We supply household appliances to a discount chain that sells them under its own name and reopens the price every year. It wants a slim robot vacuum cleaner for flats with hard floors.

1. Volume is 50,000 a year.
2. Unit cost is at most EUR 36 ex works, packed, falling 3 % a year. Bought parts must be available from several makers.
3. It runs on level wood, tile and laminate with joints up to 3 mm high, and picks up hair and sand up to 1 mm.
4. It cleans a 20 m² room unattended, at 0.25 m/s or more, over a path at least 320 mm wide. It stays longer where it meets grit.
5. One charge lasts about 50 minutes (0.85 h). The drives last 500 charges.
6. The rigid body is at most 320 mm wide, 320 mm long and 90 mm high. The mass is at most 1.6 kg.
7. It turns back when furniture pushes the middle of its nose with 4 N, and at stairs when driving forward.
8. It holds 100 g of dust in at least 0.25 litre. Exhaust air is filtered to class E10.
9. Owners reach dust, filter and battery from above without tools. They clear hair from whatever turns on the floor with a screwdriver at most.
10. It charges within 5 hours from our stock adapter: 22 V DC, 500 mA, 5.5 x 2.1 mm plug. Charging ends by itself, even if a sensor's lead breaks.
11. Returned machines travel by ordinary post, without dangerous-goods papers.
12. Set down hard, it takes three times its weight on any one wheel.
13. The maker is a plastics moulder with hand assembly. Its presses take pieces up to 320 mm square, in one material at a time.

---

**What the numbers ask for**

1. At the mass limit the robot weighs 1.6 x 9.81 = 15.7 N. Set down hard on one wheel, that wheel takes 47 N.
2. I assume that a third of the weight, 5.2 N, rests on a front caster. A 24 mm roller then needs 0.88 x 5.2 = 4.6 N of push to climb a 3 mm joint.
3. At 0.3 m/s and 364 mm of width, 50 minutes sweep 0.3 x 0.364 x 3,000 = 328 m², or 16 times the room. Random paths that turn at obstacles are therefore enough. A camera or scanning turret loses on cost.

**Getting dirt to a narrow mouth**

4. A roller across the mouth winds up hair and needs its own drive and tunnel. I use two 166 mm side brushes and plain suction instead. The brushes stand 198 mm apart, and their leading edges sweep inward. The tip circles leave 32 mm between them and touch the front corners of the mouth. The mouth is 70 mm wide, so it covers that gap.
5. Each brush has 16 tufts and turns at 125 rpm, so a tuft passes every 9 mm of travel.
6. The inlet is 70 x 8 mm, and the duct keeps that section all the way up, so the air does not slow down on the way. An estimated 5.5 l/s through 552 mm² gives 10 m/s; 1 mm sand needs about 7 m/s. A rubber lip 0.3 mm above the floor closes the rear of the mouth.

**Fitting fan, bin and battery under 90 mm**

7. A fan beside the bin would add its 68 mm scroll to a 286 mm body, making 354 mm against the limit of 320. The fan therefore lies under the bin, and its guard rises into the bin through a chimney that carries the filter. The crown stands at 78 mm.
8. The impeller is 50 mm across with nine backward-curved blades, and turns at 14,000 rpm. Its motor gives 0.004 N m x 1,466 rad/s = 5.9 W. This motor is brushless, because 500 charges mean 425 hours at that speed.
9. The filter is a 66 mm pack with 7 mm pleats at 3 mm pitch, about 160 cm² of fleece. A mesh in front keeps fluff off it. The cleaned air leaves through the body and slots in its rear flanks.
10. The lid slides back 6 mm on four hooks and lifts off. Two tongues in the deck hold it shut. Each bends 0.8 mm over 16.5 mm, a strain of 3 x 2 x 0.8 / (2 x 16.5²) = 0.9 %, which ABS stands repeatedly.

**One gear set for four drives**

11. Wheels and brushes both need about 120 rpm from cheap 7,000 rpm brushed motors. Three spur stages of 12 to 44 teeth give 49.3 to 1, or 142 rpm, and the motors' drivers turn that down. The same four gears serve all four drives, so four moulds make all 16 gears. A second ratio would need more gear moulds, which the price does not allow.
12. The wheel motor gives 3.5 mN m. Times 49.3, with half allowed for losses, that is about 0.085 N m, or 3.4 N at each 50 mm wheel. The pair gives 6.8 N against the 4.6 N needed. To climb a 3 mm joint itself, a wheel with its third of the weight on it needs 5.2 N x 11.9 mm = 0.062 N m. The tyres must grip too: the caster's climb takes a friction of 4.6 / 10.5 = 0.44, the wheels' own 11.9 / 22 = 0.54. Dusty laminate may give less, which would call for softer tyres; I have yet to measure it. The motor bridge limits the current to 0.5 A, against 0.27 A rated. With as little as 20 % lost in the gears, the peak is then 0.5 / 0.27 x 3.5 x 49.3 x 0.8 = 256 mN m, or 0.26 N m.
13. The gears fold into a triangle, so the motor lies in line with its wheel and beside the fan. In the brush drives the same gears lie in a row, which puts the upright motor 42 mm behind the brush shaft, where the shell is high enough for it.
14. Sprung wheels would cross door sills, but need pivots, springs and height. Joints of 3 mm do not call for them. Each wheel drive lies fixed between ribs in a chassis pocket, and a foam pad on the cover presses it home.
15. The middle of the tyre lies 11.5 mm outside the gear case. At the root of the case's nose, 47 N gives 47 x 11.5 / 268 mm³ = 2 MPa, gussets not counted. The pressed bushes add a lasting hoop strain of 0.07 / 9.93 = 0.7 %, about 16 MPa in ABS. Creep and cracking beside the oily bronze are still to be worked out; the remedy would be a looser seat or another plastic. Two bronze bushes carry the steel shaft.

**Feeling furniture, stairs and grit**

16. The bumper slides 4 mm on two arms. Each spring has a rate of 0.14 N/mm and is preloaded by 4 mm. At the trip point, 2.3 mm in, the two springs give 1.8 N and the two switches 0.6 N. A glued rubber strip takes the knocks, since the presses cannot mould two materials together.
17. Three infrared sensors look down, one at the nose and one on each side, outside the brush circles. The front one sees an edge 52 mm before the trailing caster reaches it. Stopping from 0.3 m/s in that distance takes 0.3² / (2 x 0.052) = 0.9 m/s². The side ones look 27 mm ahead of the wheel axle.
18. A piezo disc on the inlet duct hears grit. A magnet in the caster roller shows whether the robot really moves, which saves two wheel encoders.

**Power that can go by post**

19. Lithium cells are lighter but count as dangerous goods, with strict rules for faulty returns. Twelve AAA nickel-metal hydride cells give 14.4 V x 0.9 Ah = 13 Wh, or 0.93 h at a mean 14 W. The 0.85 h asked for take 92 % of that, so a reserve for the low-voltage cut-off, the 1 A discharge and ageing is not shown. If the measured run time falls short, the fan must draw less or the cells hold more.
20. A separate charging board supplies 250 mA. With 10 % for losses, 0.9 Ah takes 4 h. Its controller is to stop on falling voltage, a quick temperature rise, 45 °C, a broken thermistor lead or after 4.5 h. The board's regulator is a switching type, which at an assumed 90 % efficiency sheds about 0.4 W. A linear one would shed (22 - 14.4) x 0.25 = 1.9 W and might reach about 115 °C in warm air, under the battery and inside ABS that softens near 100 °C.
21. Leads run beside and under the bin well to keyed plugs. None crosses a moving joint.

**Making**

- Shell, lid, bumper, chassis, bin, cases, covers and wheel hubs: injection moulded ABS, which is cheap, stiff and tough enough. Main walls are 2 mm with about 1° of draft. The shell, 287 mm wide, fits the presses in one piece. It needs two side slides for the slots and one at the rear for the charging socket.
- Gears: moulded acetal running against nylon, with each set of teeth wholly in one mould half.
- Bush seats: cored small, then reamed to 9.93 mm.
- Brush hubs and caps: nylon, so that the nylon tufts can be welded in.
- Shafts: cold-headed steel, tapped and ground.
- Strip, tyres and lip: pressed rubber. Pads, gaskets and felts: die cut.
- Bought: motors, battery, bushes, pins, switches, filter pack, tufts and screws, mostly of common sizes.

**Assembly and service**

1. Fit caster, inlet lip and frame, drop sensors, bumper switches, springs, piezo, charging board and power switch to the chassis.
2. Screw down the fan, then both brush drives, then the main board. Plug in the leads. The right brush motor's wires are crossed, so that identical drives turn opposite ways.
3. Plug in the wheel motors' leads, insert the wheel drives from below and screw on their covers.
4. Close the shell with six screws from below. Slide in the bumper and fit its two sleeves and screws.
5. Add battery, bin and lid, then the brushes.

For service, each brush comes off with one screw, the caster pulls out by hand, and three screws free the inlet lip. Two screws release a wheel drive, and one more its wheel.

**Check against the brief**

1. Volume: not shown. Each gear mould must yield 200,000 pieces a year; cavities, cycle times and assembly hours are to be worked out.
2. Cost: not costed. Shared gears, fixed wheels, ABS, brushed drive motors and random paths serve it. Second makers for the bought parts are still to be confirmed. Before release, pieces, assembly and packing must be added up against EUR 36 and its 3 % yearly fall.
3. Joints and pick-up: to be tested. The skid clears the floor by 6.1 mm; grip and air flow are estimates.
4. Width: met, 364 mm. Speed: 0.3 m/s by calculation. Coverage and grit response: to be tested.
5. Run time: 0.93 h calculated from nominal capacity, to be tested at 1 A and with aged cells. Drive life: to be tested.
6. Size: met, 287 x 287 x 78 mm with the rubber strip. Mass: 1.35 kg estimated, to be weighed.
7. Bumper: 2.4 N plus friction, to be tested. Stairs: to be tested, above all on slanting approaches.
8. Bin: about 0.3 litre after the filter's share, against 0.25, but only 0.22 of it lies below the mesh. If dust above that chokes the filter, the bin must grow. 100 g of dust and E10 at full flow: to be tested.
9. Access: met by the layout; the pull needed on lid and caster is to be tested.
10. Charging: 4 h calculated, with a 4.5 h limit; to be tested, faults included, and the regulator's temperature in warm air to be measured.
11. Post: met by the choice of cells.
12. Hard set-down: to be tested, on the caster too; the gear case nose sees 2 MPa on top of the bushes' press.
13. Maker's limits: met for the moulded plastic pieces; rubber, die-cut, steel and circuit board pieces come from outside suppliers.

Trade-offs I accept: it does not cross door sills, has no charging dock and has no drop sensor behind. It must therefore back off only over floor that it has just crossed.

design.py (build123d, millimetres) builds the pieces and their assembly, and ends with product, the parts list, where each made piece names the folder of its shop programs. Its other words: bodies: what moves as one, the first standing still; joins: how the copies of a body hold; joints: a tree, each at 0 in the pose drawn; after: joints that move first; holds_by: the pair that keeps a setting, or hand, or load; lifts_off: kept on by its weight, or free to be pulled out; flexible: thin and springy; stops: copies that meet at the end of a range; couples: gears, screws, belts and cables; followers: pushed along until they touch; rolls: how it runs on the floor; springs: their two ends; cables: drawn only; order: each copy with the way it comes from, and how far; show: about six seconds of the product at work; along: threaded on before the wire is fixed; limbs: a latch, tab or flap that bends as part of its piece; yearly: how many are made in a year; spec: the ratings, loads, sizes and flows of such a product; drives: what moves each axis; tools: tool points with their payload. Part 1 of 3:

FILE: design.py
"""Slim rollerless robot vacuum cleaner with two large side brushes. The nose points to -y, and +x is the robot's left."""
import functools
import math

from build123d import *


WALL = 2
DRAFT, FINE_DRAFT = 1, 0.01  # degrees on walls; mm a mm on core pins and journals
COVE, THIN_COVE, RIB_COVE = WALL / 2, 0.8, 0.5  # radii of inside corners: of full walls, of walls under 2, and at ribs and small bosses; outsides have one wall more
PILOT, CLEAR, BOSS_D, HEAD_ROOM = 2.3, 3.2, 6, 6.4  # for the 2.9 x 9.5 thread-forming screws

# Skin. Outlines are the left half, from nose to tail; rows are (z, half width, nose y, tail y).
RIM_Z = 25
SKIRT = [(0, -139), (54, -130), (101, -101), (133.5, -55.5), (143.5, 0), (136, 52), (127, 97), (107.5, 128), (65, 141.5), (0, 147)]
DOME = [(0, -146), (57, -137), (106, -106), (142, -59), (151, 0), (146.5, 53), (138, 104), (114, 136), (69, 148), (0, 154)]
DOME_ROWS = [(21, 158, -172, 160), (30.3, 155.5, -162, 157.5), (39.5, 153, -151.5, 155.5), (47.8, 149.5, -141, 153), (55.2, 144, -129.5, 149.5), (61.6, 136.5, -117, 145.5),
             (67.3, 126.5, -105, 138.5), (71.7, 113, -92, 126.5), (74.3, 97, -78.5, 109), (76, 79.5, -64.5, 90.5), (77, 62.5, -51, 71.5), (77.6, 46, -37.5, 52.5),
             (77.9, 29, -24, 33.5), (78, 12, -10, 14)]
VENT_Z, VENT_PITCH, VENT_H = 34.5, 3.5, 1.7
VENT_STARTS, VENT_BARS, VENT_BAR, VENT_END = [56, 60, 65, 71, 78, 87], [76, 94], 2, 108

# Lid, and the deck, bin well and battery bay beneath it
LID = [(0, -78), (30, -74), (58, -60.5), (79, -39), (91.5, -13), (94.7, 25), (93.5, 62), (91, 98), (89.5, 152)]
LID_T, LID_GAP, LID_TRAVEL = 2.2, 0.3, 6
DECK_Z = 66
HOOKS, HOOK_T, HOOK_NECK, HOOK_TOE, HOOK_H, HOOK_LEAD = [(45, -56), (80, 84)], 1.8, 6, 5, 4.5, 1.8
TONGUE_X, TONGUE_ROOT, TONGUE_W, TONGUE_L, TONGUE_GAP, RIDGE_Y, RIDGE_H = 35, -44, 6, 18.5, 1.4, -60, 1  # the lid's sprung detents in the deck
RIDGE_FLANKS = (0.9, 2)  # runs of a ridge's steep holding flank and of its easy closing flank
LID_END = (127.7, -106, 139.3)  # the dome's row 0.8 above the deck: there the lid ends in a land, not in a feather edge
PULL_W, PULL_Z = 30, 57  # the lid's finger pull, flush with the tail, over a recess in the shell
WELL_Y, WELL_W, WELL_L, WELL_R, WELL_Z, WELL_DRAFT = 26, 136, 125, 22, 43, 1.5
GRIP_Y, GRIP_L, GRIP_W, GRIP_Z = 2, 26, 16, 54  # finger recesses beside the bin
BAY_X, BAY_Y, BAY_W, BAY_L, BAY_Z = 3, 115, 129, 34, 45
WELL = [(WELL_W, WELL_L, WELL_R, 0, WELL_Y, WELL_Z), (WELL_W + 2 * GRIP_W, GRIP_L, 5, 0, GRIP_Y, GRIP_Z)]
BAY = [(BAY_W, BAY_L, 3, BAY_X, BAY_Y, BAY_Z)]
PACK, PACK_X = (92, 32, 21.5), -14  # twelve AAA cells
PLUG_X, PLUG_WINDOW = 50.5, (30, 28)  # room for finger and thumb on the battery's plug
TOWERS, TOWER_PILOT = [(72, -74, 57), (127, -38, 49), (104, 110, 55)], 12  # where the shell's bosses stand on the chassis
ROCKER_AT, ROCKER_SEAT, ROCKER_TILT, ROCKER_CUT = (-78, 120), RIM_Z + 0.8, 11, (13.5, 8.5)  # cut-out of a 15 x 10.5 rocker switch under the tail
JACK_X, JACK_Z, JACK_HOLE = 30, 37.2, (12, 13.4, 2)  # frames the socket for a 5.5 x 2.1 barrel plug
LAMP_X, LAMP_Z, LAMP_D = 42, 33.6, 3  # hole for the charge lamp

# Bumper. Scallops are the lobe's apex, the cusp, the middle of the side arc, the corner, and a point beyond the flank.
BUMPER_EDGE = [(0, -112), (32.5, -118.5), (62, -109), (85, -94), (119, -104.5)]
BORDER_EDGE = [(0, -102.5), (33, -110), (60.5, -99), (82.5, -85.5), (125, -97)]
BUMPER_TRAVEL, NOSE_BACK = 4, 4.5
STRIP_W, STRIP_H, STRIP_Z, STRIP_PROUD, STRIP_SEAT, STRIP_PEGS = 144, 11.5, 41.5, 1.4, 0.7, [(50, 41.5), (17, 41.5)]
ARM_X, ARM_Y, ARM_END, ARM_W, ARM_H = 56, -113, -86, 9.4, 9.5
SPRING_Z, SPRING_D, SPRING_WIRE, SPRING_L, SPRING_FREE, SPRING_COILS, SPIGOT_D, SPIGOT_L = 32, 6, 0.4, 16, 20, 9, 4.8, 4
SLEEVE_D, SLEEVE_FLANGE, SLEEVE_T, SLEEVE_PLAY = 5.4, 10, 1.4, 0.3
BUMP_SWITCH, STRIKER_X, STRIKER_Y, STRIKER_PAD = (75, -94), 82, -109.4, 5
SWITCH, SWITCH_PITCH, SWITCH_FOOT, SWITCH_PLUNGER = (19.8, 10.2, 6.4), 9.5, 2.9, -2.5  # subminiature microswitch, 20 x 10
SWITCH_HINGE, SWITCH_REACH, SWITCH_LIFT = (-8.6, 7.6), 16, 12.5  # its lever
NOSE_WINDOW = (176, 38.5)

# Side brushes
BRUSH_X, BRUSH_Y, BRUSH_R, BRUSH_TURNS = 99, -70, 83, (8, 20)
HUB_R, HUB_Z, CAP_T, NOTCH_W, NOTCH_H = 15, 14.4, 1.4, 3, 2.2
TUFTS, FILAMENTS, FILAMENT_W, TUFT_ROOT, TUFT_TIP = 16, 9, 0.55, 2, 16
COMB_R, TUFT_HEAD = (8.6, 10.6), (11, 13.1, 4)  # the hub's inner comb; a tuft's head, which lies between comb and rim: from, to, width
TUFT_END = (0, 0.5)  # the tips' underside and top as the floor presses them up; free, they hang 4 lower

# Chassis
PLATE_Z, BELLY_Z, FLOOR_Z, LIP_Z, BELLY_SLOPE = RIM_Z + WALL, 9, 11, 29.5, 30
BELLY = [(22, -113.5), (74, -30), (74, 2), (125, 2), (125, 88), (50, 104)]
INLET_Y, INLET_W, INLET_L, SEAL_Z, FOAM_T, GASKET_W = -13, 70, 8, 40.3, 4, 4.4
DUCT_T, DUCT_DRAFT, DUCT_FLARE = 2.2, 0.7, 0.8  # the duct keeps the inlet's section all the way up, but for its draft
FRAME_SCREWS, FRAME_T, FRAME_W, LIP_T, LIP_W, LIP_GAP = [(-39, 4), (0, 4), (39, 4)], 1.6, 102, 1.5, 84, 0.3
CASTER_Y, CASTER_TRAIL, CASTER_ROOF, CASTER_POCKET, ROLLER_D, ROLLER_W, STEM_D, STEM_TOP = -78, 10, 29.4, 48, 24, 11, 4, 44
FORK_Z, FORK_TOP, STEM_FOOT, ROLLER_PIN, THRUST_WASHER = 25, 27.4, 23.4, (3, 16), (4.3, 9, 0.8)
GRIP_WIRE, GRIP_RING, GRIP_GROOVE, GROOVE_Z = 0.4, 4.6, (3.2, 0.65), STEM_TOP - 0.2  # the ring closes into the stem's groove when the caster is pulled out
GRIP_CONE_W, GRIP_CONE_Z = 0.3, STEM_TOP - 0.8  # the cone at the top of the stem's bore that closes the ring
ROLLER_MAGNET, ROLLER_MAGNET_R, CASTER_HOLE = (6, 4), 6.5, 10  # the main board senses the roller's turning; the caster's boss passes through it
MAIN_Y, MAIN_Z, MAIN_SIZE, MAIN_HOLES, BOARD_T = -59, 36, (92, 66), (82, 54), 1.6
CHARGER_AT, CHARGER_SIZE, CHARGER_HOLES = (30, 122, 30), (76, 32), [(-34, -12), (-10, 11.5), (34, 9)]
SENSORS = [(0, -120, 0), (129.5, 18, 90), (-129.5, 18, 90)]  # each looks down outside the brushes' circles, ahead of the wheels
SENSOR_Z, SENSOR_SIZE, SENSOR_HOLE, SENSOR_PEG = 35, (42, 13), -16.5, 18.6
PANE_X, PANE_D, BAFFLE = 4.6, 7.2, (1.4, 8)  # a pane each for emitter and receiver, with a wall between them
SOCKET_SIZES = {"ZH": (1.5, 4.5), "PH": (2, 6), "XH": (2.5, 7)}  # pitch and height of the JST series
SENSOR_SOCKET = (12, 0, 0, "PH4")  # each socket is x, y, its turn on the board, and its series and poles; on one board, only leads with the same pin-out share a plug
MAIN_SOCKETS = {"supply": (40, 15, 270, "PH3"), "fan": (-40, 15, 270, "XH2"), "front drop": (0, -27.5, 0, "PH4"), "dirt": (-14, -27.5, 0, "ZH3"),
                **{f"{side} {job}": (x, y, 270, plug) for side, x in (("left", 40), ("right", -40))
                   for job, y, plug in (("wheel", 6.5, "PH2"), ("brush", -1, "ZH2"), ("drop", -10.2, "PH4"), ("bump", -19.3, "ZH3"))}}
CHARGER_SOCKETS = {"battery": (PLUG_X - CHARGER_AT[0], BAY_Y - CHARGER_AT[1], 90, "XH3"), "switch": (-34, 0, 90, "PH2"), "supply": (-2, -11.5, 0, "PH3")}
LEAD_GUIDE, PIEZO_H = (80, 104), 16
STRIKER_Z = PLATE_Z + SWITCH[2] / 2

# Gear drives: three spur stages of 12 to 44, 49.3 to 1. Heights count from the outside of the case's floor
MODULE, PINION_TEETH, WHEEL_TEETH, SHIFT, BACKLASH = 0.5, 12, 44, 0.25, 0.08
CENTRES, STAGE = MODULE * (PINION_TEETH + WHEEL_TEETH) / 2, WHEEL_TEETH / PINION_TEETH
CASE_T, CASE_WALL, CASE_H, CASE_R, COVER_Z = 1.8, 1.6, 14.5, 13.9, 16.3
OUTPUT_Z, SECOND_Z, FIRST_Z, PINION_Z = (2.2, 6.1), (2.3, 7, 10), (6.9, 11.1, 14.1), (10.9, 14.3)  # in a wheel drive the pinion turns over the second gear's teeth
PIN_D, PIN_L, PIN_FLOOR, PIN_BOSS, GEAR_BORE = 2, 16, -0.9, 4.4, 2.1
BUSH, BUSH_TOP, BUSH_SEAT, WHEEL_BUSH_L = (6, 10), 2, 9.93, 6  # two bushes carry a wheel, and one that fills the nose a brush
NOSE_D, WHEEL_NOSE, BRUSH_NOSE, GUSSET_X, FELT_T, FELT_BORE = 15, 12, 8, 2.8, 1, 8.2
SHAFT_D, SHAFT_HEAD, HEAD_AF, HEX_AF, HEX_L, SHAFT_THREAD = 5.97, (2.1, 5.2), 8, 5, 3.6, (3, 7.5)
THRUST_D, END_PLAY = 8.6, 0.15  # a hub's collar, which runs against the end of the bush
MOTOR_SCREWS, MOTOR_BOSS, MOTOR_SHAFT, FAN_SHAFT, FLAT = 17, 6.4, 2, 3, 0.5
MOTOR_SEAT, MOTOR_SOCKET = 1.5, (9, 60)  # wall under a motor screw; radius and bearing of the wheel motor's JST ZH socket
MOTOR_THREAD, WHEEL_MOTOR_THREAD = 2.5, 3  # the 370 can is tapped M3, the others M2.5
BRUSH_AXES, BRUSH_LUGS = [(0, k * CENTRES) for k in range(4)], [(17.3, 21), (-17.3, 21), (0, 62)]  # output, second, first, motor
WHEEL_AXES = [(0, 0), (CENTRES / 2, CENTRES * math.sin(math.pi / 3)), (-CENTRES / 2, CENTRES * math.sin(math.pi / 3)), (0, 0)]
WHEEL_CASE, WHEEL_CASE_Y, WHEEL_CASE_HOLES = (42.4, 40.2), 6.2, (34.6, 32.4)
BRUSH_MOTOR, WHEEL_MOTOR = (32, 19.5), (24.4, 30.8)  # cans of the 500 and 370 sizes

# Wheels and their pockets
AXLE_Y, WHEEL_R, GEARBOX_X, TYRE_W, RIM_R, WHEEL_GAP, TREADS = 45, 25, 92, 15, 21, 4, 28
BEAD_W, BEAD_H, TYRE_STRETCH = 3, 0.8, 0.5
POCKET_DRAFT, MOTOR_POCKET, GEAR_POCKET, WHEEL_POCKET = 0.7, (39.5, 80, 26.8, 37.8), (72.2, 92.7, 44.2, 52), (94, 114.2, 56, 56)  # x from, x to, width, roof
POCKET_WALL, POCKET_R, ARCH_R = 1.8, 1.5, 8  # radii of a pocket's upright corners, and of the arch over the tyre
EAR_X, EAR_Y, EAR_D, EAR_Z = 60, 20, 9.6, 13.6
POCKET_RIBS, RIB_T, RIB_PLAY, WHEEL_PAD = (81, 89), 1.5, 0.05, (16, 12, 3)  # ribs locate the drive, and a pad on the cover presses it against them

# Fan and bin
FAN_Y, FAN_LUGS, FAN_FLOOR, FAN_SEAT, FAN_T = 42, [(28, -34), (-24, 30)], 26.4, 18.4, 1.8
SCROLL_AT, SCROLL_R, OUTLET_W, OUTLET_Y, EYE_D = (2.5, -3), 32, 22, 54, 27.6
DIFFUSER = ((27.4, 5.5), (20, 8.5))  # where the outlet's inner and outer walls begin to flare, and by how much
IMPELLER_R, IMPELLER_Z, IMPELLER_TOP, BLADE_Z, BLADES = 25, 29, 33, 36.2, 9
GUARD_D, GUARD_Z, GUARD_SLOTS, GASKET_D = 34, 52, 16, (36, 46)
BIN_T, BIN_Z, BIN_GAP, RISER_Z, CHIMNEY_D, CHIMNEY_Z, FILTER_T = 1.6, 69.5, 0.4, 54, 66, 55, 0.5
SPOKE_T, PLEAT_H, PLEAT_PITCH, PLEAT_T, FILTER_STRETCH = 1.4, 7, 3, 0.4, 0.3
FILTER_Z, MESH_D = SPOKE_T + PLEAT_H + 0.2, CHIMNEY_D + 3.4  # the mesh, above the chimney's top
FLAP, FLAP_T, FLAP_HOLE, FLAP_PEGS = (80, 23.5, 4, -8.25), 0.5, 3, [(-28, -2.5), (0, -2.5), (28, -2.5)]  # length, width, corner, middle
MAGNET_Y, LATCH_Z, LATCH_W, LATCH_TAPER, LATCH_PAD, THUMB_TAB = -27.5, 57.5, 9.2, 3, 1, 6


def paired(*points):
    """Each point and its mirror image on the robot's right."""
    return [(side * p[0], *p[1:]) for p in points for side in (1, -1)]


def grid(w, h, y=0):
    return paired((w / 2, y - h / 2), (w / 2, y + h / 2))


def discs(points, d, plane=Plane.XY):
    with BuildSketch(plane) as sketch:
        with Locations(*[p[:2] for p in points]):
            Circle(d / 2)
    return sketch.sketch


def plates(points, w, h, r=0, plane=Plane.XY):
    with BuildSketch(plane) as sketch:
        with Locations(*points):
            RectangleRounded(w, h, r) if r else Rectangle(w, h)
    return sketch.sketch


def disc(d, x=0, y=0):
    return discs([(x, y)], d)


def plate(w, h, r=0, x=0, y=0):
    return plates([(x, y)], w, h, r)


def flatted(d):
    """The section of the fan's shaft, with its flat toward +x."""
    return disc(d) - plate(2, d, x=d / 2 - FLAT + 1)


def hexagon(across_flats):
    with BuildSketch() as sketch:
        RegularPolygon(across_flats / 2, 6, major_radius=False)
    return sketch.sketch


def level(edges, *heights):
    """Those of the edges that lie level at one of these heights."""
    return edges.filter_by(lambda edge: any(all(abs((edge @ t).Z - z) < 0.001 for t in (0, 0.3, 0.7)) for z in heights))


def corners(piece, hand):
    """The edges at which two faces of a piece meet in a sharp corner: an outside one (1) or an inside one (-1)."""
    met, sharp = {}, ShapeList()
    for face in piece.faces():
        for edge in face.edges():
            normal = face.normal_at(edge @ 0.5)
            if edge in met and hand * normal.cross(met[edge]).dot(edge % 0.5) > 0.3:
                sharp.append(edge)
            met[edge] = normal
    return sharp


def inside_corners(piece):
    return corners(piece, -1)


def upper_corners(room):
    """The sharp corners of a room in the shell, above its open underside."""
    return corners(room, 1).filter_by(lambda edge: (edge @ 0.5).Z > RIM_Z)


def prism(sketch, z0, z1, draft=0, mode=Mode.ADD, end=0):
    """Extrudes a sketch on XY from z0 to z1, up or down, narrowing on the way by the draft; end is the radius of the edges at z1."""
    with BuildPart() as solid:
        extrude(sketch, abs(z1 - z0), taper=draft)
        if end:
            fillet(level(solid.edges(), abs(z1 - z0)), end)
    return add(Pos(0, 0, z0) * (solid.part if z1 > z0 else solid.part.mirror(Plane.XY)), mode=mode)


def cut(sketch, z0, z1, draft=0, end=0):
    return prism(sketch, z0, z1, draft, Mode.SUBTRACT, end)


def wedge(*levels):
    """A block between two level rectangles, each as z, x from, x to, y from, y to."""
    with BuildPart() as block:
        loft([Pos(0, 0, z) * plate(x1 - x0, y1 - y0, 0, (x0 + x1) / 2, (y0 + y1) / 2) for z, x0, x1, y0, y1 in levels])
    return block.part


def turned(profile, mode=Mode.ADD, at=((0, 0),)):
    """Revolves a profile of (radius, z) points about upright axes."""
    with BuildPart() as solid:
        with BuildSketch(Plane.XZ):
            Polygon(*profile, align=None)
        revolve(axis=Axis.Z)
    return add([Pos(*p[:2]) * solid.part for p in at], mode=mode)


def pilots(points, mouth, end, mode=Mode.SUBTRACT, d=PILOT):
    """Pilot holes for the thread-forming screws, each with a lead-in and a little draft."""
    lead = math.copysign(0.4, end - mouth)
    turned([(0, mouth), (d / 2 + 0.4, mouth), (d / 2, mouth + lead), (d / 2 - FINE_DRAFT * abs(end - mouth), end), (0, end)], mode, points)


def ring(half, z, width, nose, tail):
    """The closed symmetric spline through a half outline, stretched to that half width, nose and tail."""
    wide, front, back = max(x for x, _ in half), half[0][1], half[-1][1]
    whole = half + [(-x, y) for x, y in half[-2:0:-1]]
    steps = [math.dist(a, b) for a, b in zip(whole, whole[1:] + whole[:1])]
    points = [Vector(x * width / wide, nose + (y - front) * (tail - nose) / (back - front), z) for x, y in whole]
    return Wire([Edge.make_spline(points, periodic=True, parameters=[sum(steps[:k]) for k in range(len(steps) + 1)])])


def skirt_line(inset, z):
    inset += (z - RIM_Z) * math.tan(math.radians(DRAFT))
    return ring(SKIRT, z, max(x for x, _ in SKIRT) - inset, SKIRT[0][1] + inset, SKIRT[-1][1] - inset)


@functools.cache
def skirt(inset, foot=RIM_Z):
    return Solid.make_loft([skirt_line(inset, foot), skirt_line(inset, 82)], ruled=True)


def halved(rows):
    """The rows with one more between each two, on a smooth curve: a loft through few sections waves."""
    beyond = lambda a, b, c: tuple(3 * (u - v) + w for u, v, w in zip(a, b, c))
    wide = [beyond(*rows[:3]), *rows, beyond(*rows[:-4:-1])]
    between = [tuple((9 * (b + c) - a - d) / 16 for a, b, c, d in zip(*wide[k:k + 4])) for k in range(len(rows) - 1)]
    return [row for pair in zip(rows, between) for row in pair] + [rows[-1]]


@functools.cache
def dome(depth):
    """The dome, or the surface that lies so deep beneath it."""
    rows, rings = halved(DOME_ROWS), []
    for k, (z, *sizes) in enumerate(rows):
        below, above = rows[max(k - 1, 0)], rows[min(k + 1, len(rows) - 1)]
        slopes = [math.atan2(above[0] - below[0], abs(below[i] - above[i])) for i in (1, 2, 3)]
        drop = math.cos(sum(slopes) / 3)
        rings.append(ring(DOME, z - depth * drop, *(v - math.copysign(depth * (1 - drop * math.cos(a)) / math.sin(a), v) for v, a in zip(sizes, slopes))))
    return Solid.make_loft(rings)


@functools.cache
def skin(depth):
    """The body's outer shape; with a depth, the room so far inside it, open below."""
    return (dome(depth) & skirt(depth, RIM_Z - depth / 2)).solids()[0]


@functools.cache
def hollow(depth):
    """That room, with the corner behind the crease rounded."""
    return skin(depth).fillet(COVE, upper_corners(skin(depth)))


def lid_line(grow, z):
    wide = max(x for x, _ in LID)
    half = [(x * (1 + grow / wide), y - grow * max(1 - x / wide, 0) ** 0.5 * (y < 0)) for x, y in LID]
    whole = [(-x, y) for x, y in LID[:0:-1]] + LID
    steps = [math.dist(a, b) for a, b in zip(whole, whole[1:])]
    points = [Vector(x, y, z) for x, y in [(-x, y) for x, y in half[:0:-1]] + half]
    return Wire([Edge.make_spline(points, parameters=[sum(steps[:k]) for k in range(len(whole))]), Edge.make_line(points[-1], points[0])])


def lid_zone(grow, floor, radius, draft=0):
    zone = Solid.make_loft([lid_line(grow, floor), lid_line(grow + (82 - floor) * math.tan(math.radians(draft)), 82)], ruled=True)
    return zone.fillet(radius, [level(zone.edges(), floor).sort_by(Axis.Y)[0]])


def scallop_plan(edge, radius=0):
    """All that lies ahead of a scalloped edge, seen from above; a radius rounds its points."""
    apex, cusp, middle, corner, flank = edge
    with BuildSketch() as plan:
        with BuildLine():
            ThreePointArc(cusp, apex, (-cusp[0], cusp[1]))
            for side in (1, -1):
                ThreePointArc(*[(side * x, y) for x, y in (cusp, middle, corner)])
                Polyline(*[(side * x, y) for x, y in (corner, flank, (flank[0], -160))])
            Line((flank[0], -160), (-flank[0], -160))
        make_face()
        if radius:
            fillet(plan.vertices().filter_by(lambda vertex: abs(vertex.X) < flank[0] - 1), radius)
    return plan.sketch


def scallop_zone(edge, back=0, draft=0, radius=0):
    with BuildPart() as zone:
        prism(Pos(0, back) * scallop_plan(edge, radius), 70, 20, draft)
    return zone.part


def sunk(pockets, grow, mouth=0):
    """Drafted pockets (width, length, corner, x, y, floor) from the deck down, grown all round by a wall. They blend into each other and into the deck by the mouth's radius."""
    plan = lambda more, w, l, r, x, y, _: plate(w + 2 * more, l + 2 * more, r + more, x, y)
    with BuildPart() as room:
        for pocket in pockets:
            prism(plan(grow, *pocket), DECK_Z + 1, pocket[-1] - grow, WELL_DRAFT, end=COVE + grow)
        if mouth:
            if pockets[1:]:
                fillet(inside_corners(room), mouth + 0.2)
            for pocket in pockets:
                prism(plan(grow + mouth + 0.6, *pocket), DECK_Z - grow, DECK_Z + 1)
            fillet(level(inside_corners(room), DECK_Z - grow), mouth)
    return room.part


def pull_recess(ahead_by=0):
    """The pocket under the lid's pull, open to the tail; its outside runs ahead into the battery bay's."""
    return [(PULL_W + 3, 30 + 2 * ahead_by, 3, 0, BAY_Y + BAY_L / 2 + 16.6, BAY_Z)]


def nose_window():
    width, top = NOSE_WINDOW
    with BuildPart() as window:
        prism(plate(width + 2, 50, y=-123), RIM_Z - 3, top, 3)
    return window.part


@functools.cache
def shell_room():
    """The hollow of the shell, less the bosses that hang in it."""
    with BuildPart() as room:
        add(hollow(WALL))
        add(lid_zone(LID_GAP + WALL, DECK_Z - WALL, COVE + WALL, DRAFT), mode=Mode.SUBTRACT)
        fillet(upper_corners(room), COVE)
        add(scallop_zone(BORDER_EDGE, 2.4, DRAFT, COVE + WALL) - Pos(0, NOSE_BACK) * hollow(2 * WALL), mode=Mode.SUBTRACT)
        fillet(upper_corners(room), THIN_COVE)
        for x, y, z in TOWERS:
            cut(discs(paired((x, y)), BOSS_D), z + 18, z, 0.6)
        fillet(upper_corners(room), RIB_COVE)
        add(sunk(pull_recess(10), WALL), mode=Mode.SUBTRACT)
        fillet(upper_corners(room), THIN_COVE)
        add([sunk(WELL, WALL, COVE), sunk(BAY, WALL, COVE)], mode=Mode.SUBTRACT)
    return room.part


def vents():
    with BuildPart() as slots:
        with BuildSketch(Plane.YZ.offset(116)):
            for row, start in enumerate(VENT_STARTS):
                bars = [y for y in VENT_BARS if y > start]
                for a, b in zip([start] + [y + VENT_BAR / 2 for y in bars], [y - VENT_BAR / 2 for y in bars] + [VENT_END]):
                    with Locations(((a + b) / 2, VENT_Z + row * VENT_PITCH)):
                        Rectangle(b - a, VENT_H)
        extrude(amount=22)
        mirror(about=Plane.YZ)  # the right flank's slots
    return slots.part


def jack_hole():
    """For the charging plug and the charge lamp"""
    tail = ahead(SKIRT[-1][1] - 1)
    with BuildPart() as hole:
        extrude(plates([(JACK_X, JACK_Z)], *JACK_HOLE, tail) + discs([(LAMP_X, LAMP_Z)], LAMP_D, tail), 6, both=True)
    return hole.part


def tongue_slots():
    """The slots that free the two detent tongues from the deck"""
    around = plate(TONGUE_W + 2 * TONGUE_GAP, TONGUE_L + TONGUE_GAP, 0, TONGUE_X, TONGUE_ROOT - (TONGUE_L + TONGUE_GAP) / 2)
    with BuildPart() as slots:
        prism(around - plate(TONGUE_W, 2 * TONGUE_L, 0, TONGUE_X, TONGUE_ROOT), DECK_Z, DECK_Z - WALL)
        mirror(about=Plane.YZ)
    return slots.part


@functools.cache
def make_shell():
    with BuildPart() as shell:
        add(skin(0))
        add(lid_zone(LID_GAP, DECK_Z, COVE, DRAFT), mode=Mode.SUBTRACT)
        add(scallop_zone(BORDER_EDGE, 0, DRAFT) - Pos(0, NOSE_BACK) * skin(WALL), mode=Mode.SUBTRACT)  # stepped border, which the bumper slides over
        add([sunk(WELL, 0, COVE + WALL), sunk(BAY, 0), sunk(pull_recess(), 0)], mode=Mode.SUBTRACT)
        add(shell_room(), mode=Mode.SUBTRACT)
        with BuildPart(mode=Mode.SUBTRACT):
            add(vents())
            add(nose_window())  # for the bumper's arms and strikers
            for x, y, z in TOWERS:
                pilots(paired((x, y)), z, z + TOWER_PILOT, Mode.ADD)
            prism(plate(INLET_W + 12, INLET_L + 12, 8, y=INLET_Y) + disc(GASKET_D[1] + 2, y=FAN_Y), WELL_Z - WALL, WELL_Z)  # inlet duct and fan guard
            prism(plate(*PLUG_WINDOW, 2, PLUG_X, BAY_Y), BAY_Z - WALL, BAY_Z)
            prism(plates([(x, y + (HOOK_NECK + LID_TRAVEL) / 2) for x, y in paired(*HOOKS)], HOOK_T + 0.7, HOOK_NECK + LID_TRAVEL), DECK_Z - WALL, DECK_Z)
            add([jack_hole(), tongue_slots()])
        with BuildPart():
            prism(plates([(PACK_X + PACK[0] / 2 + 1.4, BAY_Y + y) for y in (-10, 10)], 1.4, 8), BAY_Z, BAY_Z + 6, DRAFT)  # the battery's end stops
        for x, y in paired((TONGUE_X, RIDGE_Y)):  # detent ridges
            with BuildSketch(Plane.YZ.offset(x)):
                with Locations((y - 0.45, DECK_Z)):
                    Polygon((-0.2 - RIDGE_FLANKS[0], 0), (0.2 + RIDGE_FLANKS[1], 0), (0.2, RIDGE_H), (-0.2, RIDGE_H), align=None)
            extrude(amount=TONGUE_W / 2 - 0.2, both=True)
    return shell.part


def pull_zone(reach=5):
    """Where the lid runs on down the tail as a finger pull"""
    front, back = BAY_Y + BAY_L / 2 - 2, SKIRT[-1][1] + reach
    return wedge((PULL_Z, 1 - PULL_W / 2, PULL_W / 2 - 1, front, back), (DECK_Z, -PULL_W / 2, PULL_W / 2, front, back))


@functools.cache
def make_lid():
    under = DECK_Z - WALL - 0.15
    with BuildPart() as lid:
        add(skin(0))
        add(lid_zone(-LID_GAP, DECK_Z, COVE - LID_GAP) + pull_zone(), mode=Mode.INTERSECT)
        cut(plate(2 * BRUSH_X, 40, y=LID[-1][1] - 20) - Face(ring(DOME, 0, *LID_END)) - plate(PULL_W, 2 * LID[-1][1] + 2), DECK_Z - 1, DECK_Z + LID_T)
        with BuildPart(mode=Mode.SUBTRACT):
            add(skin(LID_T))
            cut(plates([(x, y + 2) for x, y in paired(*HOOKS)], HOOK_T + 0.4, 20), 80, DECK_Z - 1, 0.6)  # feet
            cut(plates(paired((30, WELL_Y)), 1.5, 84), 80, BIN_Z + BIN_T, DRAFT)  # ribs that hold the bin on its gaskets
            cut(plates(paired((TONGUE_X, RIDGE_Y - 2.1)), TONGUE_W + 2, 1.8), 80, DECK_Z + 0.2, DRAFT)  # ribs that catch ahead of the ridges
            cut(plates([(PACK_X + x, BAY_Y) for x in (-25, 25)], 1.5, 18), 80, BAY_Z + PACK[2] + 0.3, DRAFT)  # ribs over the battery
        for x, y in paired(*HOOKS):  # hooks that slide under the deck, each with a lead-in
            with BuildSketch(Plane.YZ.offset(x)):
                with Locations((y, 0)):
                    Polygon((0, DECK_Z), (0, under), (3 - HOOK_TOE, under), (-HOOK_TOE, under - HOOK_LEAD), (1 - HOOK_TOE, under - HOOK_H),
                            (HOOK_NECK - 0.2, under - HOOK_H), (HOOK_NECK, DECK_Z), align=None)
            extrude(amount=HOOK_T / 2, both=True)
    return lid.part


def ahead(y):
    """A plane across the robot at y that faces the nose; its axes are x and z."""
    return Plane.XZ.offset(-y)


def cross(x, z, y):
    """The section of two crossed ribs that run along y."""
    return plates([(x, z)], SPIGOT_D, 1.4, plane=ahead(y)) + plates([(x, z)], 1.4, SPIGOT_D, plane=ahead(y))


def spigot(y, way):
    """A cross with a pointed end, on which one end of the left spring sits; it points aft (1) or forward (-1) from y."""
    with BuildPart() as cone:
        turned([(0, 0), (SPIGOT_D / 2 + 0.3, 0), (SPIGOT_D / 2 + 0.3, SPIGOT_L - 2), (1.2, SPIGOT_L), (0, SPIGOT_L)])
    with BuildPart() as peg:
        extrude(cross(ARM_X, SPRING_Z, y), -way * SPIGOT_L)
        add(Location((ARM_X, y, SPRING_Z), (-90 * way, 0, 0)) * cone.part, mode=Mode.INTERSECT)
    return peg.part


def strip_zone(grow, draft):
    with BuildPart() as zone:
        with BuildSketch():
            SlotOverall(STRIP_W + 2 * grow, STRIP_H + 2 * grow)
        extrude(amount=26, taper=draft)
    return ahead(-116).location * Pos(0, STRIP_Z) * zone.part


def bumper_arms():
    """Two long hollow arms that slide on the chassis, each with a screw boss and a spring's spigot, and two strikers."""
    foot, rear = PLATE_Z, ARM_END - ARM_Y - 4.8
    with BuildPart() as arms:
        for y, grow in ((-137, 1), (ARM_END, 0)):
            with BuildSketch(ahead(y)):
                with Locations((ARM_X, foot + ARM_H / 2)):
                    Rectangle(ARM_W + grow, ARM_H + grow)
        loft()
        cut(plate(12, 60, 0, ARM_X, ARM_Y), foot, foot - 1)
        for length, y in ((22, ARM_Y - 14.2), (rear, ARM_Y + 3.2 + rear / 2)):
            cut(plate(ARM_W - 2.6, length, COVE, ARM_X, y), foot, foot + ARM_H - 1.4, DRAFT, THIN_COVE)
        add(spigot(ARM_END, 1))
        pilots([(ARM_X, ARM_Y)], foot, foot + ARM_H - 1.5)
        extrude(cross(STRIKER_X, STRIKER_Z, STRIKER_Y), 9)
        mirror(about=Plane.YZ)
    return arms.part


def bumper_room():
    """The room behind the bumper, with the corner behind the crease rounded."""
    room = skin(WALL).split(ahead(BRUSH_Y))
    return room.fillet(COVE, upper_corners(room).filter_by_position(Axis.Y, SKIRT[0][1], BRUSH_Y - 1))


@functools.cache
def make_bumper():
    with BuildPart() as bumper:
        add([scallop_zone(BUMPER_EDGE), bumper_arms()])
        add(skin(0), mode=Mode.INTERSECT)
        add(bumper_room() - bumper_arms(), mode=Mode.SUBTRACT)
        roots = inside_corners(bumper).filter_by(lambda edge: abs(abs(edge.center().X) - ARM_X) < ARM_W).filter_by_position(Axis.Y, SKIRT[0][1], ARM_Y - 5)
        fillet(roots.filter_by_position(Axis.Z, PLATE_Z + 1, NOSE_WINDOW[1]), RIB_COVE + 0.1)  # where the arms leave the face
        add(strip_zone(0.1, 0) - skirt(STRIP_SEAT), mode=Mode.SUBTRACT)
        extrude(discs(paired(*STRIP_PEGS), 3, ahead(-126)), 14, mode=Mode.SUBTRACT)
    return bumper.part


@functools.cache
def make_bumper_strip():
    with BuildPart() as strip:
        add(strip_zone(0, 0.5))
        add(skirt(-STRIP_PROUD), mode=Mode.INTERSECT)
        front = [face for face in strip.faces().filter_by(GeomType.BSPLINE) if face.normal_at().Y < -0.5]
        fillet([edge for face in front for edge in face.edges() if abs(edge.center().X) > 1 or edge.length > STRIP_H + 1], STRIP_PROUD - 0.2)
        with BuildPart(mode=Mode.SUBTRACT):
            add(skirt(STRIP_SEAT - 0.05))
            with BuildPart(mode=Mode.SUBTRACT):  # locating pegs
                extrude(discs(paired(*STRIP_PEGS), 2.9, ahead(-120)), 22)
                add(skirt(WALL + 1), mode=Mode.SUBTRACT)
    return strip.part


def make_striker_pad():
    """It trips the switch after 2.3 of the bumper's travel, and takes up the rest"""
    with BuildPart() as pad:
        prism(plate(STRIKER_PAD, STRIKER_PAD, 0.5), 0, FOAM_T)
    return pad.part


def make_tuft():
    """A bundle of nylon filaments with a fused root and head, lying along +x from the brush's axis; its filaments are gathered into nine."""
    root, start, length = COMB_R[0] + 0.2, HUB_R + 1, BRUSH_R - HUB_R - 1
    step = (TUFT_TIP - FILAMENT_W) / (FILAMENTS - 1)
    parting = start + length * (FILAMENT_W + 0.1) / step
    spread = lambda k, r: (k - (FILAMENTS - 1) / 2) * step * (r - start) / length
    tips = [p for k in range(FILAMENTS) for p in ((BRUSH_R, spread(k, BRUSH_R) - FILAMENT_W / 2), (BRUSH_R, spread(k, BRUSH_R) + FILAMENT_W / 2), (parting, spread(k + 0.5, parting)))][:-1]
    with BuildPart() as tuft:
        with BuildSketch(Plane.XZ):
            Polygon((root, HUB_Z), (HUB_R, HUB_Z), *[(BRUSH_R, z) for z in TUFT_END], (HUB_R, HUB_Z + NOTCH_H), (root, HUB_Z + NOTCH_H), align=None)
        extrude(amount=TUFT_TIP, both=True)
        with BuildSketch():
            Polygon((root, -TUFT_ROOT / 2), (start + 4, -TUFT_ROOT / 2), *tips, (start + 4, TUFT_ROOT / 2), (root, TUFT_ROOT / 2), align=None)
            add(plate(TUFT_HEAD[1] - TUFT_HEAD[0], TUFT_HEAD[2], 0.8, (TUFT_HEAD[0] + TUFT_HEAD[1]) / 2))
        extrude(amount=PLATE_Z, mode=Mode.INTERSECT)
    return tuft.part


def drive_socket(seat):
    """In either hub: the collar that passes through the felt, and the hexagon for the shaft, with its lead-in."""
    mouth = seat + FELT_T - END_PLAY
    prism(disc(THRUST_D), seat, mouth)
    cut(hexagon(HEX_AF + 0.1), mouth, seat - HEX_L)
    turned([(0, mouth), (3.1, mouth), (2.5, mouth - 0.5), (0, mouth - 0.5)], Mode.SUBTRACT)


def make_brush_hub():
    web, seat = HUB_Z + NOTCH_H, PLATE_Z - BRUSH_NOSE - FELT_T
    with BuildPart() as hub:
        turned([(0, HUB_Z), (4.8, HUB_Z), (4.8, web), (COMB_R[0], web), (COMB_R[0], HUB_Z), (COMB_R[1], HUB_Z), (COMB_R[1], web), (HUB_R - 1.8, web), (HUB_R - 1.8, HUB_Z),
                (HUB_R, HUB_Z), (HUB_R, web), (HUB_R - 0.1, 23), (HUB_R - 1.5, 23), (HUB_R - 1.6, seat), (0, seat)])
        with BuildSketch(Plane.XY.offset(HUB_Z)):
            with PolarLocations(HUB_R - 1, TUFTS):
                Rectangle(4, NOTCH_W)
            with PolarLocations(sum(COMB_R) / 2, TUFTS):  # the comb holds each root until the cap is welded on
                Rectangle(3, TUFT_ROOT)
        extrude(amount=NOTCH_H, mode=Mode.SUBTRACT)
        drive_socket(seat)
    return hub.part


def make_brush_cap():
    with BuildPart() as cap:
        turned([(CLEAR / 2, HUB_Z - CAP_T), (4, HUB_Z - CAP_T), (4.2, HUB_Z - CAP_T - 2), (5.4, HUB_Z - CAP_T - 2), (5.6, HUB_Z - CAP_T), (HUB_R - 0.4, HUB_Z - CAP_T), (HUB_R, HUB_Z - 1),
                (HUB_R, HUB_Z), (COMB_R[0], HUB_Z), (COMB_R[0], HUB_Z + 1), (COMB_R[0] - 0.4, HUB_Z + 1.5), (COMB_R[0] - 1.2, HUB_Z + 1.5), (COMB_R[0] - 1.3, HUB_Z),
                (CLEAR / 2, HUB_Z)])  # a collar guards the screw; the ring is the weld's shear joint with the comb, drawn as welded
    return cap.part




def edge_plan(inset):
    """The chassis's outline, so far inside the shell's wall and its stepped nose."""
    inside = lambda more, back: Pos(0, back, -RIM_Z) * Face(skirt_line(WALL + more + inset, RIM_Z))
    return inside(0, 0) - (Pos(0, 2.4 + inset) * scallop_plan(BORDER_EDGE) - inside(WALL, NOSE_BACK))


def belly_plan(inset):
    with BuildSketch() as plan:
        Polygon(*BELLY, *[(-x, y) for x, y in BELLY[::-1]], align=None)
        fillet(plan.vertices(), 14)
        if inset:
            offset(amount=-inset)
    return plan.sketch


def pocket_ribs():
    """What locates the left wheel drive in its pocket: two frames round the gearbox, ribs at both its ends, and a vee over the motor. Each has a lead-in from below."""
    roof, lean, vee = GEAR_POCKET[3] + 1, math.tan(math.radians(0.7)), WHEEL_MOTOR[0] / math.sqrt(2)
    face, opening = GEARBOX_X + RIB_PLAY, FINE_DRAFT * (roof - 18)
    with BuildPart() as ribs:
        for x in POCKET_RIBS:
            less = (x - RIB_T / 2 - GEARBOX_X + CASE_H) * lean
            half, top = WHEEL_CASE[0] / 2 - less + RIB_PLAY, WHEEL_R + WHEEL_CASE_Y + WHEEL_CASE[1] / 2 - less
            side = [(half, top), (half + opening, 18), (half + 1.5, 12), (half + 2, 12), (half + 2, roof)]
            with BuildSketch(Plane.YZ.offset(x)):
                Polygon(*[(AXLE_Y + y, z) for y, z in side + [(-y, z) for y, z in side[::-1]]], align=None)
            extrude(amount=RIB_T, both=True)
        prism(plates([(x, AXLE_Y) for x in POCKET_RIBS], RIB_T + 0.45, 60), roof, 12, 0.55, Mode.INTERSECT)
        for y in (AXLE_Y - 15, AXLE_Y + 15):
            add(wedge((12, face + 0.45, face + 1.2, y - 0.55, y + 0.55), (roof, face, face + 1.2, y - 0.95, y + 0.95)))
        prism(plates([(GEARBOX_X - COVER_Z - 3, AXLE_Y + y) for y in (-8, 8)], 5.8, 1.6), GEAR_POCKET[3], MOTOR_POCKET[3] + 0.5, POCKET_DRAFT)
        with BuildSketch(Plane.YZ.offset(EAR_X)):
            with Locations((AXLE_Y, WHEEL_R)):
                Polygon((-14, vee - 14), (0, vee), (14, vee - 14), (14, vee + 1), (-14, vee + 1), align=None)
        extrude(amount=RIB_T / 2, both=True)
    return ribs.part


@functools.cache
def wheel_pocket(wall):
    """The left wheel unit's pocket, open below; with a wall, the hump that holds it."""
    foot, radius = BELLY_Z + wall / 2, THIN_COVE + wall
    with BuildPart() as pocket:
        x0, x1, width, roof = WHEEL_POCKET
        prism(plate(x1 - x0 + 2 * wall, width + 2 * wall, 0, (x0 + x1) / 2, AXLE_Y), foot, roof + wall, POCKET_DRAFT)
        fillet(level(pocket.edges(), roof + wall).filter_by(Axis.X), ARCH_R + wall)  # arch over the tyre
        fillet(corners(pocket, 1) - level(pocket.edges(), foot), radius)
        for x0, x1, width, roof in (MOTOR_POCKET, GEAR_POCKET):  # a hump runs on into the next
            prism(plate(x1 - x0 + 4 * wall, width + 2 * wall, POCKET_R + wall, (x0 + x1) / 2 + wall, AXLE_Y), foot, roof + wall, POCKET_DRAFT, end=radius)
        if wall:
            fillet(inside_corners(pocket), COVE)
        else:
            prism(discs(COVER_SCREWS[::2], EAR_D), foot, EAR_Z, DRAFT)
            prism(plate(7.6, 2 * EAR_Y, 0, EAR_X, AXLE_Y), foot, FLOOR_Z + 0.2)  # the cover's necks
            prism(plate(6, CENTRES + PIN_BOSS + 1.6, 0, GEARBOX_X + 1.5, AXLE_Y), foot, GEAR_POCKET[3], POCKET_DRAFT)  # the gearbox's nose, gussets and pin seats
            add(pocket_ribs(), mode=Mode.SUBTRACT)
            fillet(corners(pocket, 1).filter_by_position(Axis.X, 0, GEARBOX_X - CASE_H).filter_by_position(Axis.Z, WHEEL_R, GEAR_POCKET[3] + 1), RIB_COVE)  # roots of the tall ribs
            pilots(COVER_SCREWS[::2], EAR_Z, EAR_Z + 8.7, Mode.ADD)
    return pocket.part


def mirrored(shape):
    return [shape, shape.mirror(Plane.YZ)]


def spring_windows():
    """Openings under the springs' spigots, through which the mould forms them."""
    seat = ARM_END + SPRING_L
    return mirrored(wedge(*[(z, ARM_X - half, ARM_X + half, seat - half - 2, seat) for z, half in ((RIM_Z, 3.3), (SPRING_Z, 2.8))]))


def lead_windows():
    """Openings in the wheel pockets for the motors' leads."""
    with BuildPart() as windows:
        prism(plates(paired((MOTOR_POCKET[0] + 5, AXLE_Y - MOTOR_POCKET[2] / 2 - 0.5)), 7, 7), MOTOR_POCKET[3] + 3, WHEEL_R - 4, 3)
    return windows.part


def sensor_points(x, y=0):
    return [tuple((Pos(sx, sy) * Rot(0, 0, turn) * Pos(x, y)).position)[:2] for sx, sy, turn in SENSORS]


BRUSH_SCREWS = paired(*[(BRUSH_X + x, BRUSH_Y + y) for x, y in BRUSH_LUGS])
FAN_SCREWS = [(x, FAN_Y + y) for x, y in FAN_LUGS]
COVER_SCREWS = grid(2 * EAR_X, 2 * EAR_Y, AXLE_Y)
MAIN_SCREWS = grid(*MAIN_HOLES, MAIN_Y)
CHARGER_SCREWS = [(CHARGER_AT[0] + x, CHARGER_AT[1] + y) for x, y in CHARGER_HOLES]
SWITCH_PEGS, SWITCH_SCREWS = [paired((BUMP_SWITCH[0] + side * SWITCH_PITCH / 2, BUMP_SWITCH[1])) for side in (-1, 1)]
FRAME_Z = BELLY_Z - LIP_T + 0.2  # the inlet frame's top, which squeezes the lip's flange
LIP_Y = INLET_Y + (INLET_L + DUCT_FLARE) / 2


def duct_plan(wall):
    """The inlet duct's mouth, grown all round by a wall."""
    grow = DUCT_FLARE + 2 * wall
    return plate(INLET_W + grow, INLET_L + grow, 3 + grow / 2, y=INLET_Y)


def caster_pocket():
    """The room in which the caster swivels, and the bore for its stem."""
    r, bore = CASTER_POCKET / 2, STEM_D / 2 + 0.1
    backing = [(13, CASTER_ROOF), (12.9, FORK_TOP + 0.6), (11.5, FORK_TOP + 0.6), (11.4, CASTER_ROOF)]  # a ring that backs the fork under a heavy load
    with BuildPart() as pocket:
        turned([(0, BELLY_Z), (r, BELLY_Z), (r - 0.4, CASTER_ROOF), *backing, (bore + 0.5, CASTER_ROOF), (bore, CASTER_ROOF + 0.8),
                (bore, GRIP_CONE_Z), (bore + GRIP_CONE_W, STEM_TOP), (0, STEM_TOP)])
        fillet(level(pocket.edges(), CASTER_ROOF).sort_by(SortBy.RADIUS)[-1], COVE)
    return Pos(0, CASTER_Y) * pocket.part


def caster_tower():
    """The caster's pocket as it stands on the belly, with the boss for the stem and six ribs."""
    r, top = CASTER_POCKET / 2, CASTER_ROOF + WALL
    with BuildPart() as tower:
        turned([(0, FLOOR_Z - 1), (r + 1.8, FLOOR_Z - 1), (r + 1.4, top), (4.3, top), (4.1, STEM_TOP), (0, STEM_TOP)])
        fillet(level(corners(tower, 1), top), COVE + WALL - 0.2)
        fillet(inside_corners(tower), THIN_COVE)
        with BuildSketch() as ribs:
            for turn in (30, 90, 150):
                Rectangle(CASTER_POCKET - 4, RIB_T, rotation=turn)
        prism(ribs.sketch, top, top + 2, DRAFT)
    return Pos(0, CASTER_Y) * tower.part

@functools.cache
def make_chassis():
    slope, seat = math.radians(BELLY_SLOPE), ARM_END + SPRING_L
    with BuildPart() as chassis:
        prism(edge_plan(0.3), RIM_Z, PLATE_Z)
        prism(belly_plan(0), RIM_Z, BELLY_Z, BELLY_SLOPE, end=COVE + WALL)
        fillet(level(inside_corners(chassis), RIM_Z), COVE)
        cut(belly_plan(WALL / math.cos(slope) - WALL * math.tan(slope)), PLATE_Z, FLOOR_Z, BELLY_SLOPE, COVE)
        fillet(chassis.faces().sort_by(Axis.Z)[-1].inner_wires()[0].edges(), COVE + WALL)
        with BuildPart():  # what stands on the belly's floor
            add(mirrored(wheel_pocket(POCKET_WALL)))
            prism(duct_plan(DUCT_T), FLOOR_Z - 1, SEAL_Z, DUCT_DRAFT)
            add(caster_tower())
            prism(discs(FAN_SCREWS, BOSS_D + 0.4), FLOOR_Z, FAN_FLOOR, 0.7)
            prism(discs(MAIN_SCREWS[2:], BOSS_D + 0.7), FLOOR_Z, MAIN_Z, 0.7)
        fillet(inside_corners(chassis).filter_by_position(Axis.Z, BELLY_Z, EAR_Z), THIN_COVE)
        with BuildPart():  # what stands on the plate
            for x, y, z in TOWERS:
                prism(discs(paired((x, y)), 10.4), PLATE_Z, z + 1.5, DRAFT)
            prism(discs(BRUSH_SCREWS, BOSS_D + 0.3), PLATE_Z, PLATE_Z + CASE_H - CASE_T, 0.7)
        fillet(level(inside_corners(chassis), PLATE_Z), THIN_COVE)
        with BuildPart():  # low bosses, pegs and ribs
            prism(discs(FRAME_SCREWS + COVER_SCREWS, EAR_D + 2 * POCKET_WALL), FLOOR_Z - 1, EAR_Z + POCKET_WALL, DRAFT)
            prism(discs(FRAME_SCREWS + COVER_SCREWS, BOSS_D + 0.3), EAR_Z, EAR_Z + 10, DRAFT)
            prism(discs(CHARGER_SCREWS, BOSS_D), PLATE_Z, CHARGER_AT[2], DRAFT)
            prism(discs(CHARGER_SCREWS, BOSS_D), RIM_Z, CHARGER_AT[2] - 9.8, DRAFT)
            prism(discs(sensor_points(SENSOR_HOLE), BOSS_D + 0.2), PLATE_Z, SENSOR_Z, DRAFT)
            turned([(0, PLATE_Z), (1.8, PLATE_Z), (1.7, SENSOR_Z), (0.95, SENSOR_Z), (0.95, SENSOR_Z + 1.9), (0.6, SENSOR_Z + 2.3), (0, SENSOR_Z + 2.3)], at=sensor_points(SENSOR_PEG))
            prism(discs(SWITCH_SCREWS, 4.6), RIM_Z, PLATE_Z - 8.4, DRAFT)
            prism(plates([(LEAD_GUIDE[0], LEAD_GUIDE[1] + y) for y in (-2.6, 2.6)], 5, 1.5), PLATE_Z, PLATE_Z + 6, DRAFT)  # guide for the supply lead
            prism(edge_plan(0.45) - edge_plan(1.9) - plate(NOSE_WINDOW[0] + 2, 70, y=-130), PLATE_Z, LIP_Z)  # lip inside the skirt
            prism(discs(MAIN_SCREWS[:2], BOSS_D + 0.2), RIM_Z + 0.2, MAIN_Z, 0.7)
            turned([(0, PLATE_Z), (1.13, PLATE_Z), (1.1, PLATE_Z + 3), (0.7, PLATE_Z + 3.6), (0, PLATE_Z + 3.6)], at=SWITCH_PEGS)
            for x, y, turn in SENSORS:
                prism(Pos(x, y) * Rot(0, 0, turn) * plate(*BAFFLE), PLATE_Z - 0.5, SENSOR_Z - 0.3, DRAFT)
            prism(plates(paired((ARM_X, seat + 0.9)), 9, 1.8), PLATE_Z, SPRING_Z + 3.4)  # spring seats
            prism(plates(paired((ARM_X, seat - 10.4)), SPRING_D + 3.6, 1.8), PLATE_Z, SPRING_Z + 2, DRAFT)  # cradles that hold the springs level for the bumper
        with BuildPart(mode=Mode.SUBTRACT):  # from below
            add(mirrored(wheel_pocket(0)))
            prism(duct_plan(0), BELLY_Z, SEAL_Z, DUCT_DRAFT)
            add(caster_pocket())
            prism(discs(FRAME_SCREWS, EAR_D), BELLY_Z, EAR_Z, DRAFT)
            pilots(FRAME_SCREWS, EAR_Z, EAR_Z + 8.7, Mode.ADD)
            for x, y, z in TOWERS:  # the screw's well, and a cup that centres the shell's boss
                turned([(0, RIM_Z), (3.6, RIM_Z), (HEAD_ROOM / 2, z - WALL), (CLEAR / 2 + 0.2, z - WALL), (CLEAR / 2 + 0.2, z), (BOSS_D / 2 + 0.05, z), (BOSS_D / 2 + 0.45, z + 1.5),
                        (0, z + 1.5)], at=paired((x, y)))
            prism(discs(MAIN_SCREWS[2:], 3.6), BELLY_Z, MAIN_Z - 11, DRAFT)  # cores the tall bosses
        with BuildPart(mode=Mode.SUBTRACT):  # from above
            for points, top, depth in ((FAN_SCREWS, FAN_FLOOR, FAN_FLOOR - FLOOR_Z), (BRUSH_SCREWS, PLATE_Z + CASE_H - CASE_T, CASE_H - CASE_T), (MAIN_SCREWS, MAIN_Z, 9),
                                       (CHARGER_SCREWS, CHARGER_AT[2], 8.6), (sensor_points(SENSOR_HOLE), SENSOR_Z, 8.6)):
                pilots(points, top, top - depth, Mode.ADD)
            pilots(SWITCH_SCREWS, PLATE_Z, PLATE_Z - 7.2, Mode.ADD, 1.75)
            seat_r = NOSE_D / 2 + 0.2  # for the brush drives' noses; the lead-in clears their rounded roots
            turned([(0, RIM_Z), (seat_r, RIM_Z), (seat_r, PLATE_Z - THIN_COVE), (seat_r + THIN_COVE, PLATE_Z), (0, PLATE_Z)], at=paired((BRUSH_X, BRUSH_Y)))
            prism(discs(paired(*[(BRUSH_X + x, BRUSH_Y + y) for x, y in BRUSH_AXES[1:3]]), PIN_BOSS + 0.6), RIM_Z, PLATE_Z)  # the pin seats clock the brush drives
            prism(discs(sensor_points(PANE_X) + sensor_points(-PANE_X), PANE_D + 0.3), RIM_Z, PLATE_Z)
            prism(plate(16, 11.5, 1, *ROCKER_AT), RIM_Z, ROCKER_SEAT)
            prism(plate(*ROCKER_CUT, 0, *ROCKER_AT), ROCKER_SEAT, PLATE_Z)
            with BuildSketch(Plane.XY.offset(RIM_Z)):  # the slots' ends are the bumper's stops
                with Locations(*paired((ARM_X, ARM_Y + BUMPER_TRAVEL / 2))):
                    SlotOverall(SLEEVE_D + BUMPER_TRAVEL + 0.04, SLEEVE_D + 0.4, rotation=90)
            extrude(amount=WALL)
            with BuildSketch(ahead(seat - 10.4)):
                with Locations(*paired((ARM_X, SPRING_Z + 3))):
                    SlotCenterToCenter(6, SPRING_D + 0.5, rotation=90)
            extrude(amount=1, both=True)
            add(lead_windows())
            add(spring_windows())
        add(mirrored(spigot(seat, -1)))
    return chassis.part


def make_bumper_sleeve():
    with BuildPart() as sleeve:
        turned([(CLEAR / 2 - 0.05, -SLEEVE_T), (SLEEVE_FLANGE / 2, -SLEEVE_T), (SLEEVE_FLANGE / 2, 0), (SLEEVE_D / 2, 0), (SLEEVE_D / 2, WALL),
                (SLEEVE_D / 2 - 0.3, WALL + SLEEVE_PLAY), (CLEAR / 2 - 0.05, WALL + SLEEVE_PLAY)])
    return sleeve.part


def make_bumper_spring():
    """The room that the coil takes as fitted."""
    with BuildPart() as spring:
        prism(disc(SPRING_D) - disc(SPRING_D - 2 * SPRING_WIRE), 0, SPRING_L)
    return spring.part


def make_inlet_lip():
    """Its blade is the rear wall of the mouth."""
    flange = BELLY_Z - LIP_T
    with BuildPart() as lip:
        with BuildSketch(Plane.YZ):
            Polygon((LIP_Y, flange), (LIP_Y + 0.3, LIP_GAP), (LIP_Y + 1.2, LIP_GAP), (LIP_Y + LIP_T, flange), align=None)
        extrude(amount=LIP_W / 2, both=True)
        prism(plate(FRAME_W - 11, 11 - LIP_Y, y=(11 + LIP_Y) / 2) - discs(FRAME_SCREWS, EAR_D - 0.2), flange, BELLY_Z)
    return lip.part


def make_inlet_frame():
    """A skid round the mouth, screwed on from below, so that the lip can be changed from outside."""
    outline, foot = plate(FRAME_W, 40, 6, y=-7), FRAME_Z - FRAME_T
    mouth = plate(INLET_W + DUCT_FLARE, INLET_L + DUCT_FLARE + 1, 1, y=INLET_Y + 0.5)
    with BuildPart() as frame:
        prism(outline, FRAME_Z, foot, 45)
        with BuildSketch() as rims:  # seat on the belly, and close the mouth's front and ends
            add(outline - plate(FRAME_W - 4, 50, 4, y=0))
            add(plate(INLET_W + DUCT_FLARE + 3.6, INLET_L + DUCT_FLARE + 1.6, y=INLET_Y - 1))
        prism(rims.sketch, FRAME_Z, BELLY_Z)
        prism(discs(FRAME_SCREWS, EAR_D - 0.5), FRAME_Z, EAR_Z, DRAFT)
        cut(mouth + plate(LIP_W + 0.6, LIP_T + 0.6, y=LIP_Y + LIP_T / 2), foot, BELLY_Z)
        cut(discs(FRAME_SCREWS, HEAD_ROOM), foot, EAR_Z - 1.8, DRAFT)
        cut(discs(FRAME_SCREWS, CLEAR), foot, EAR_Z)
    return frame.part


def make_inlet_gasket():
    with BuildPart() as gasket:
        prism(plate(INLET_W + 2 * GASKET_W, INLET_L + 2 * GASKET_W, 3 + GASKET_W) - plate(INLET_W, INLET_L, 3), 0, FOAM_T)
    return gasket.part


def make_sensor_window():
    panes = paired((PANE_X, 0))
    with BuildPart() as window:
        prism(plate(2 * PANE_X + PANE_D + 3.4, BAFFLE[1] + 4.4, 3) - plate(BAFFLE[0] + 0.3, BAFFLE[1] + 0.4), PLATE_Z, PLATE_Z + 1.2)
        prism(discs(panes, PANE_D), PLATE_Z, RIM_Z, 3)
        prism(discs(panes, PANE_D - 0.2), PLATE_Z + 1.2, SENSOR_Z - 0.2, 0.7)  # sleeves up to the board keep dust off the panes
        cut(discs(panes, PANE_D - 2.6), SENSOR_Z - 0.2, RIM_Z + 1.2, 0.7)
    return window.part


def make_caster_fork():
    """About the swivel's axis; the roller trails toward +y."""
    axle, front, back = ROLLER_D / 2, -5.5, CASTER_TRAIL + 5
    with BuildPart() as fork:
        prism(plate(ROLLER_PIN[1] + 0.6, back - front, 1.5, y=(front + back) / 2), FORK_TOP, axle - 4, 0.7)
        with BuildSketch(Plane.YZ):
            Polygon((front - 1, FORK_TOP), (front - 1, FORK_Z), (CASTER_TRAIL - 2.5, axle - 3.8), (CASTER_TRAIL + 2.5, axle - 3.8), (back + 1, axle + 1), (back + 1, FORK_TOP), align=None)
        extrude(amount=10, both=True, mode=Mode.INTERSECT)
        cut(plate(ROLLER_W + 1, 40), axle - 4, FORK_Z, 0.7)
        prism(disc(7.6), FORK_TOP, CASTER_ROOF - THRUST_WASHER[2])  # hub for the stem
        prism(disc(7.6), FORK_Z, STEM_FOOT)
        cut(disc(STEM_D - 0.06), STEM_FOOT, CASTER_ROOF)
        extrude(discs([(CASTER_TRAIL, axle)], ROLLER_PIN[0] - 0.06, Plane.YZ), 10, both=True, mode=Mode.SUBTRACT)
    return fork.part


def stem_profile(grooved):
    r, (root, width), top = STEM_D / 2, GRIP_GROOVE, GROOVE_Z + 2.4
    groove = [(r, GROOVE_Z), (root / 2, GROOVE_Z), (root / 2, GROOVE_Z + width), (r, GROOVE_Z + width)]
    return [(0, STEM_FOOT - 1.2), (2.7, STEM_FOOT - 1.2), (3, STEM_FOOT - 0.9), (3, STEM_FOOT), (r, STEM_FOOT), *groove * grooved, (r, top - 0.6), (r - 0.4, top), (0, top)]


def make_caster_stem():
    with BuildPart() as stem:
        turned(stem_profile(grooved=True))
    return stem.part


def make_caster_roller():
    r, half, bore = ROLLER_D / 2, ROLLER_W / 2, ROLLER_PIN[0] / 2 + 0.1
    with BuildPart() as roller:
        with BuildSketch(Plane.XZ):
            with BuildLine():
                ThreePointArc((r - 0.8, -half), (r, 0), (r - 0.8, half))
                side = [(r - 0.8, half), (r - 2.2, half), (r - 2.35, 1), (bore + 1.7, 1), (bore + 1.55, half), (bore, half)]
                Polyline(*side, *[(x, -z) for x, z in side[::-1]])
            make_face()
        revolve(axis=Axis.Z)
        d, length = ROLLER_MAGNET
        prism(disc(d + 2.4, -ROLLER_MAGNET_R), -length / 2 - 1.2, length / 2 + 0.3)
        cut(disc(d + 0.1, -ROLLER_MAGNET_R), -length / 2, half)
    return roller.part
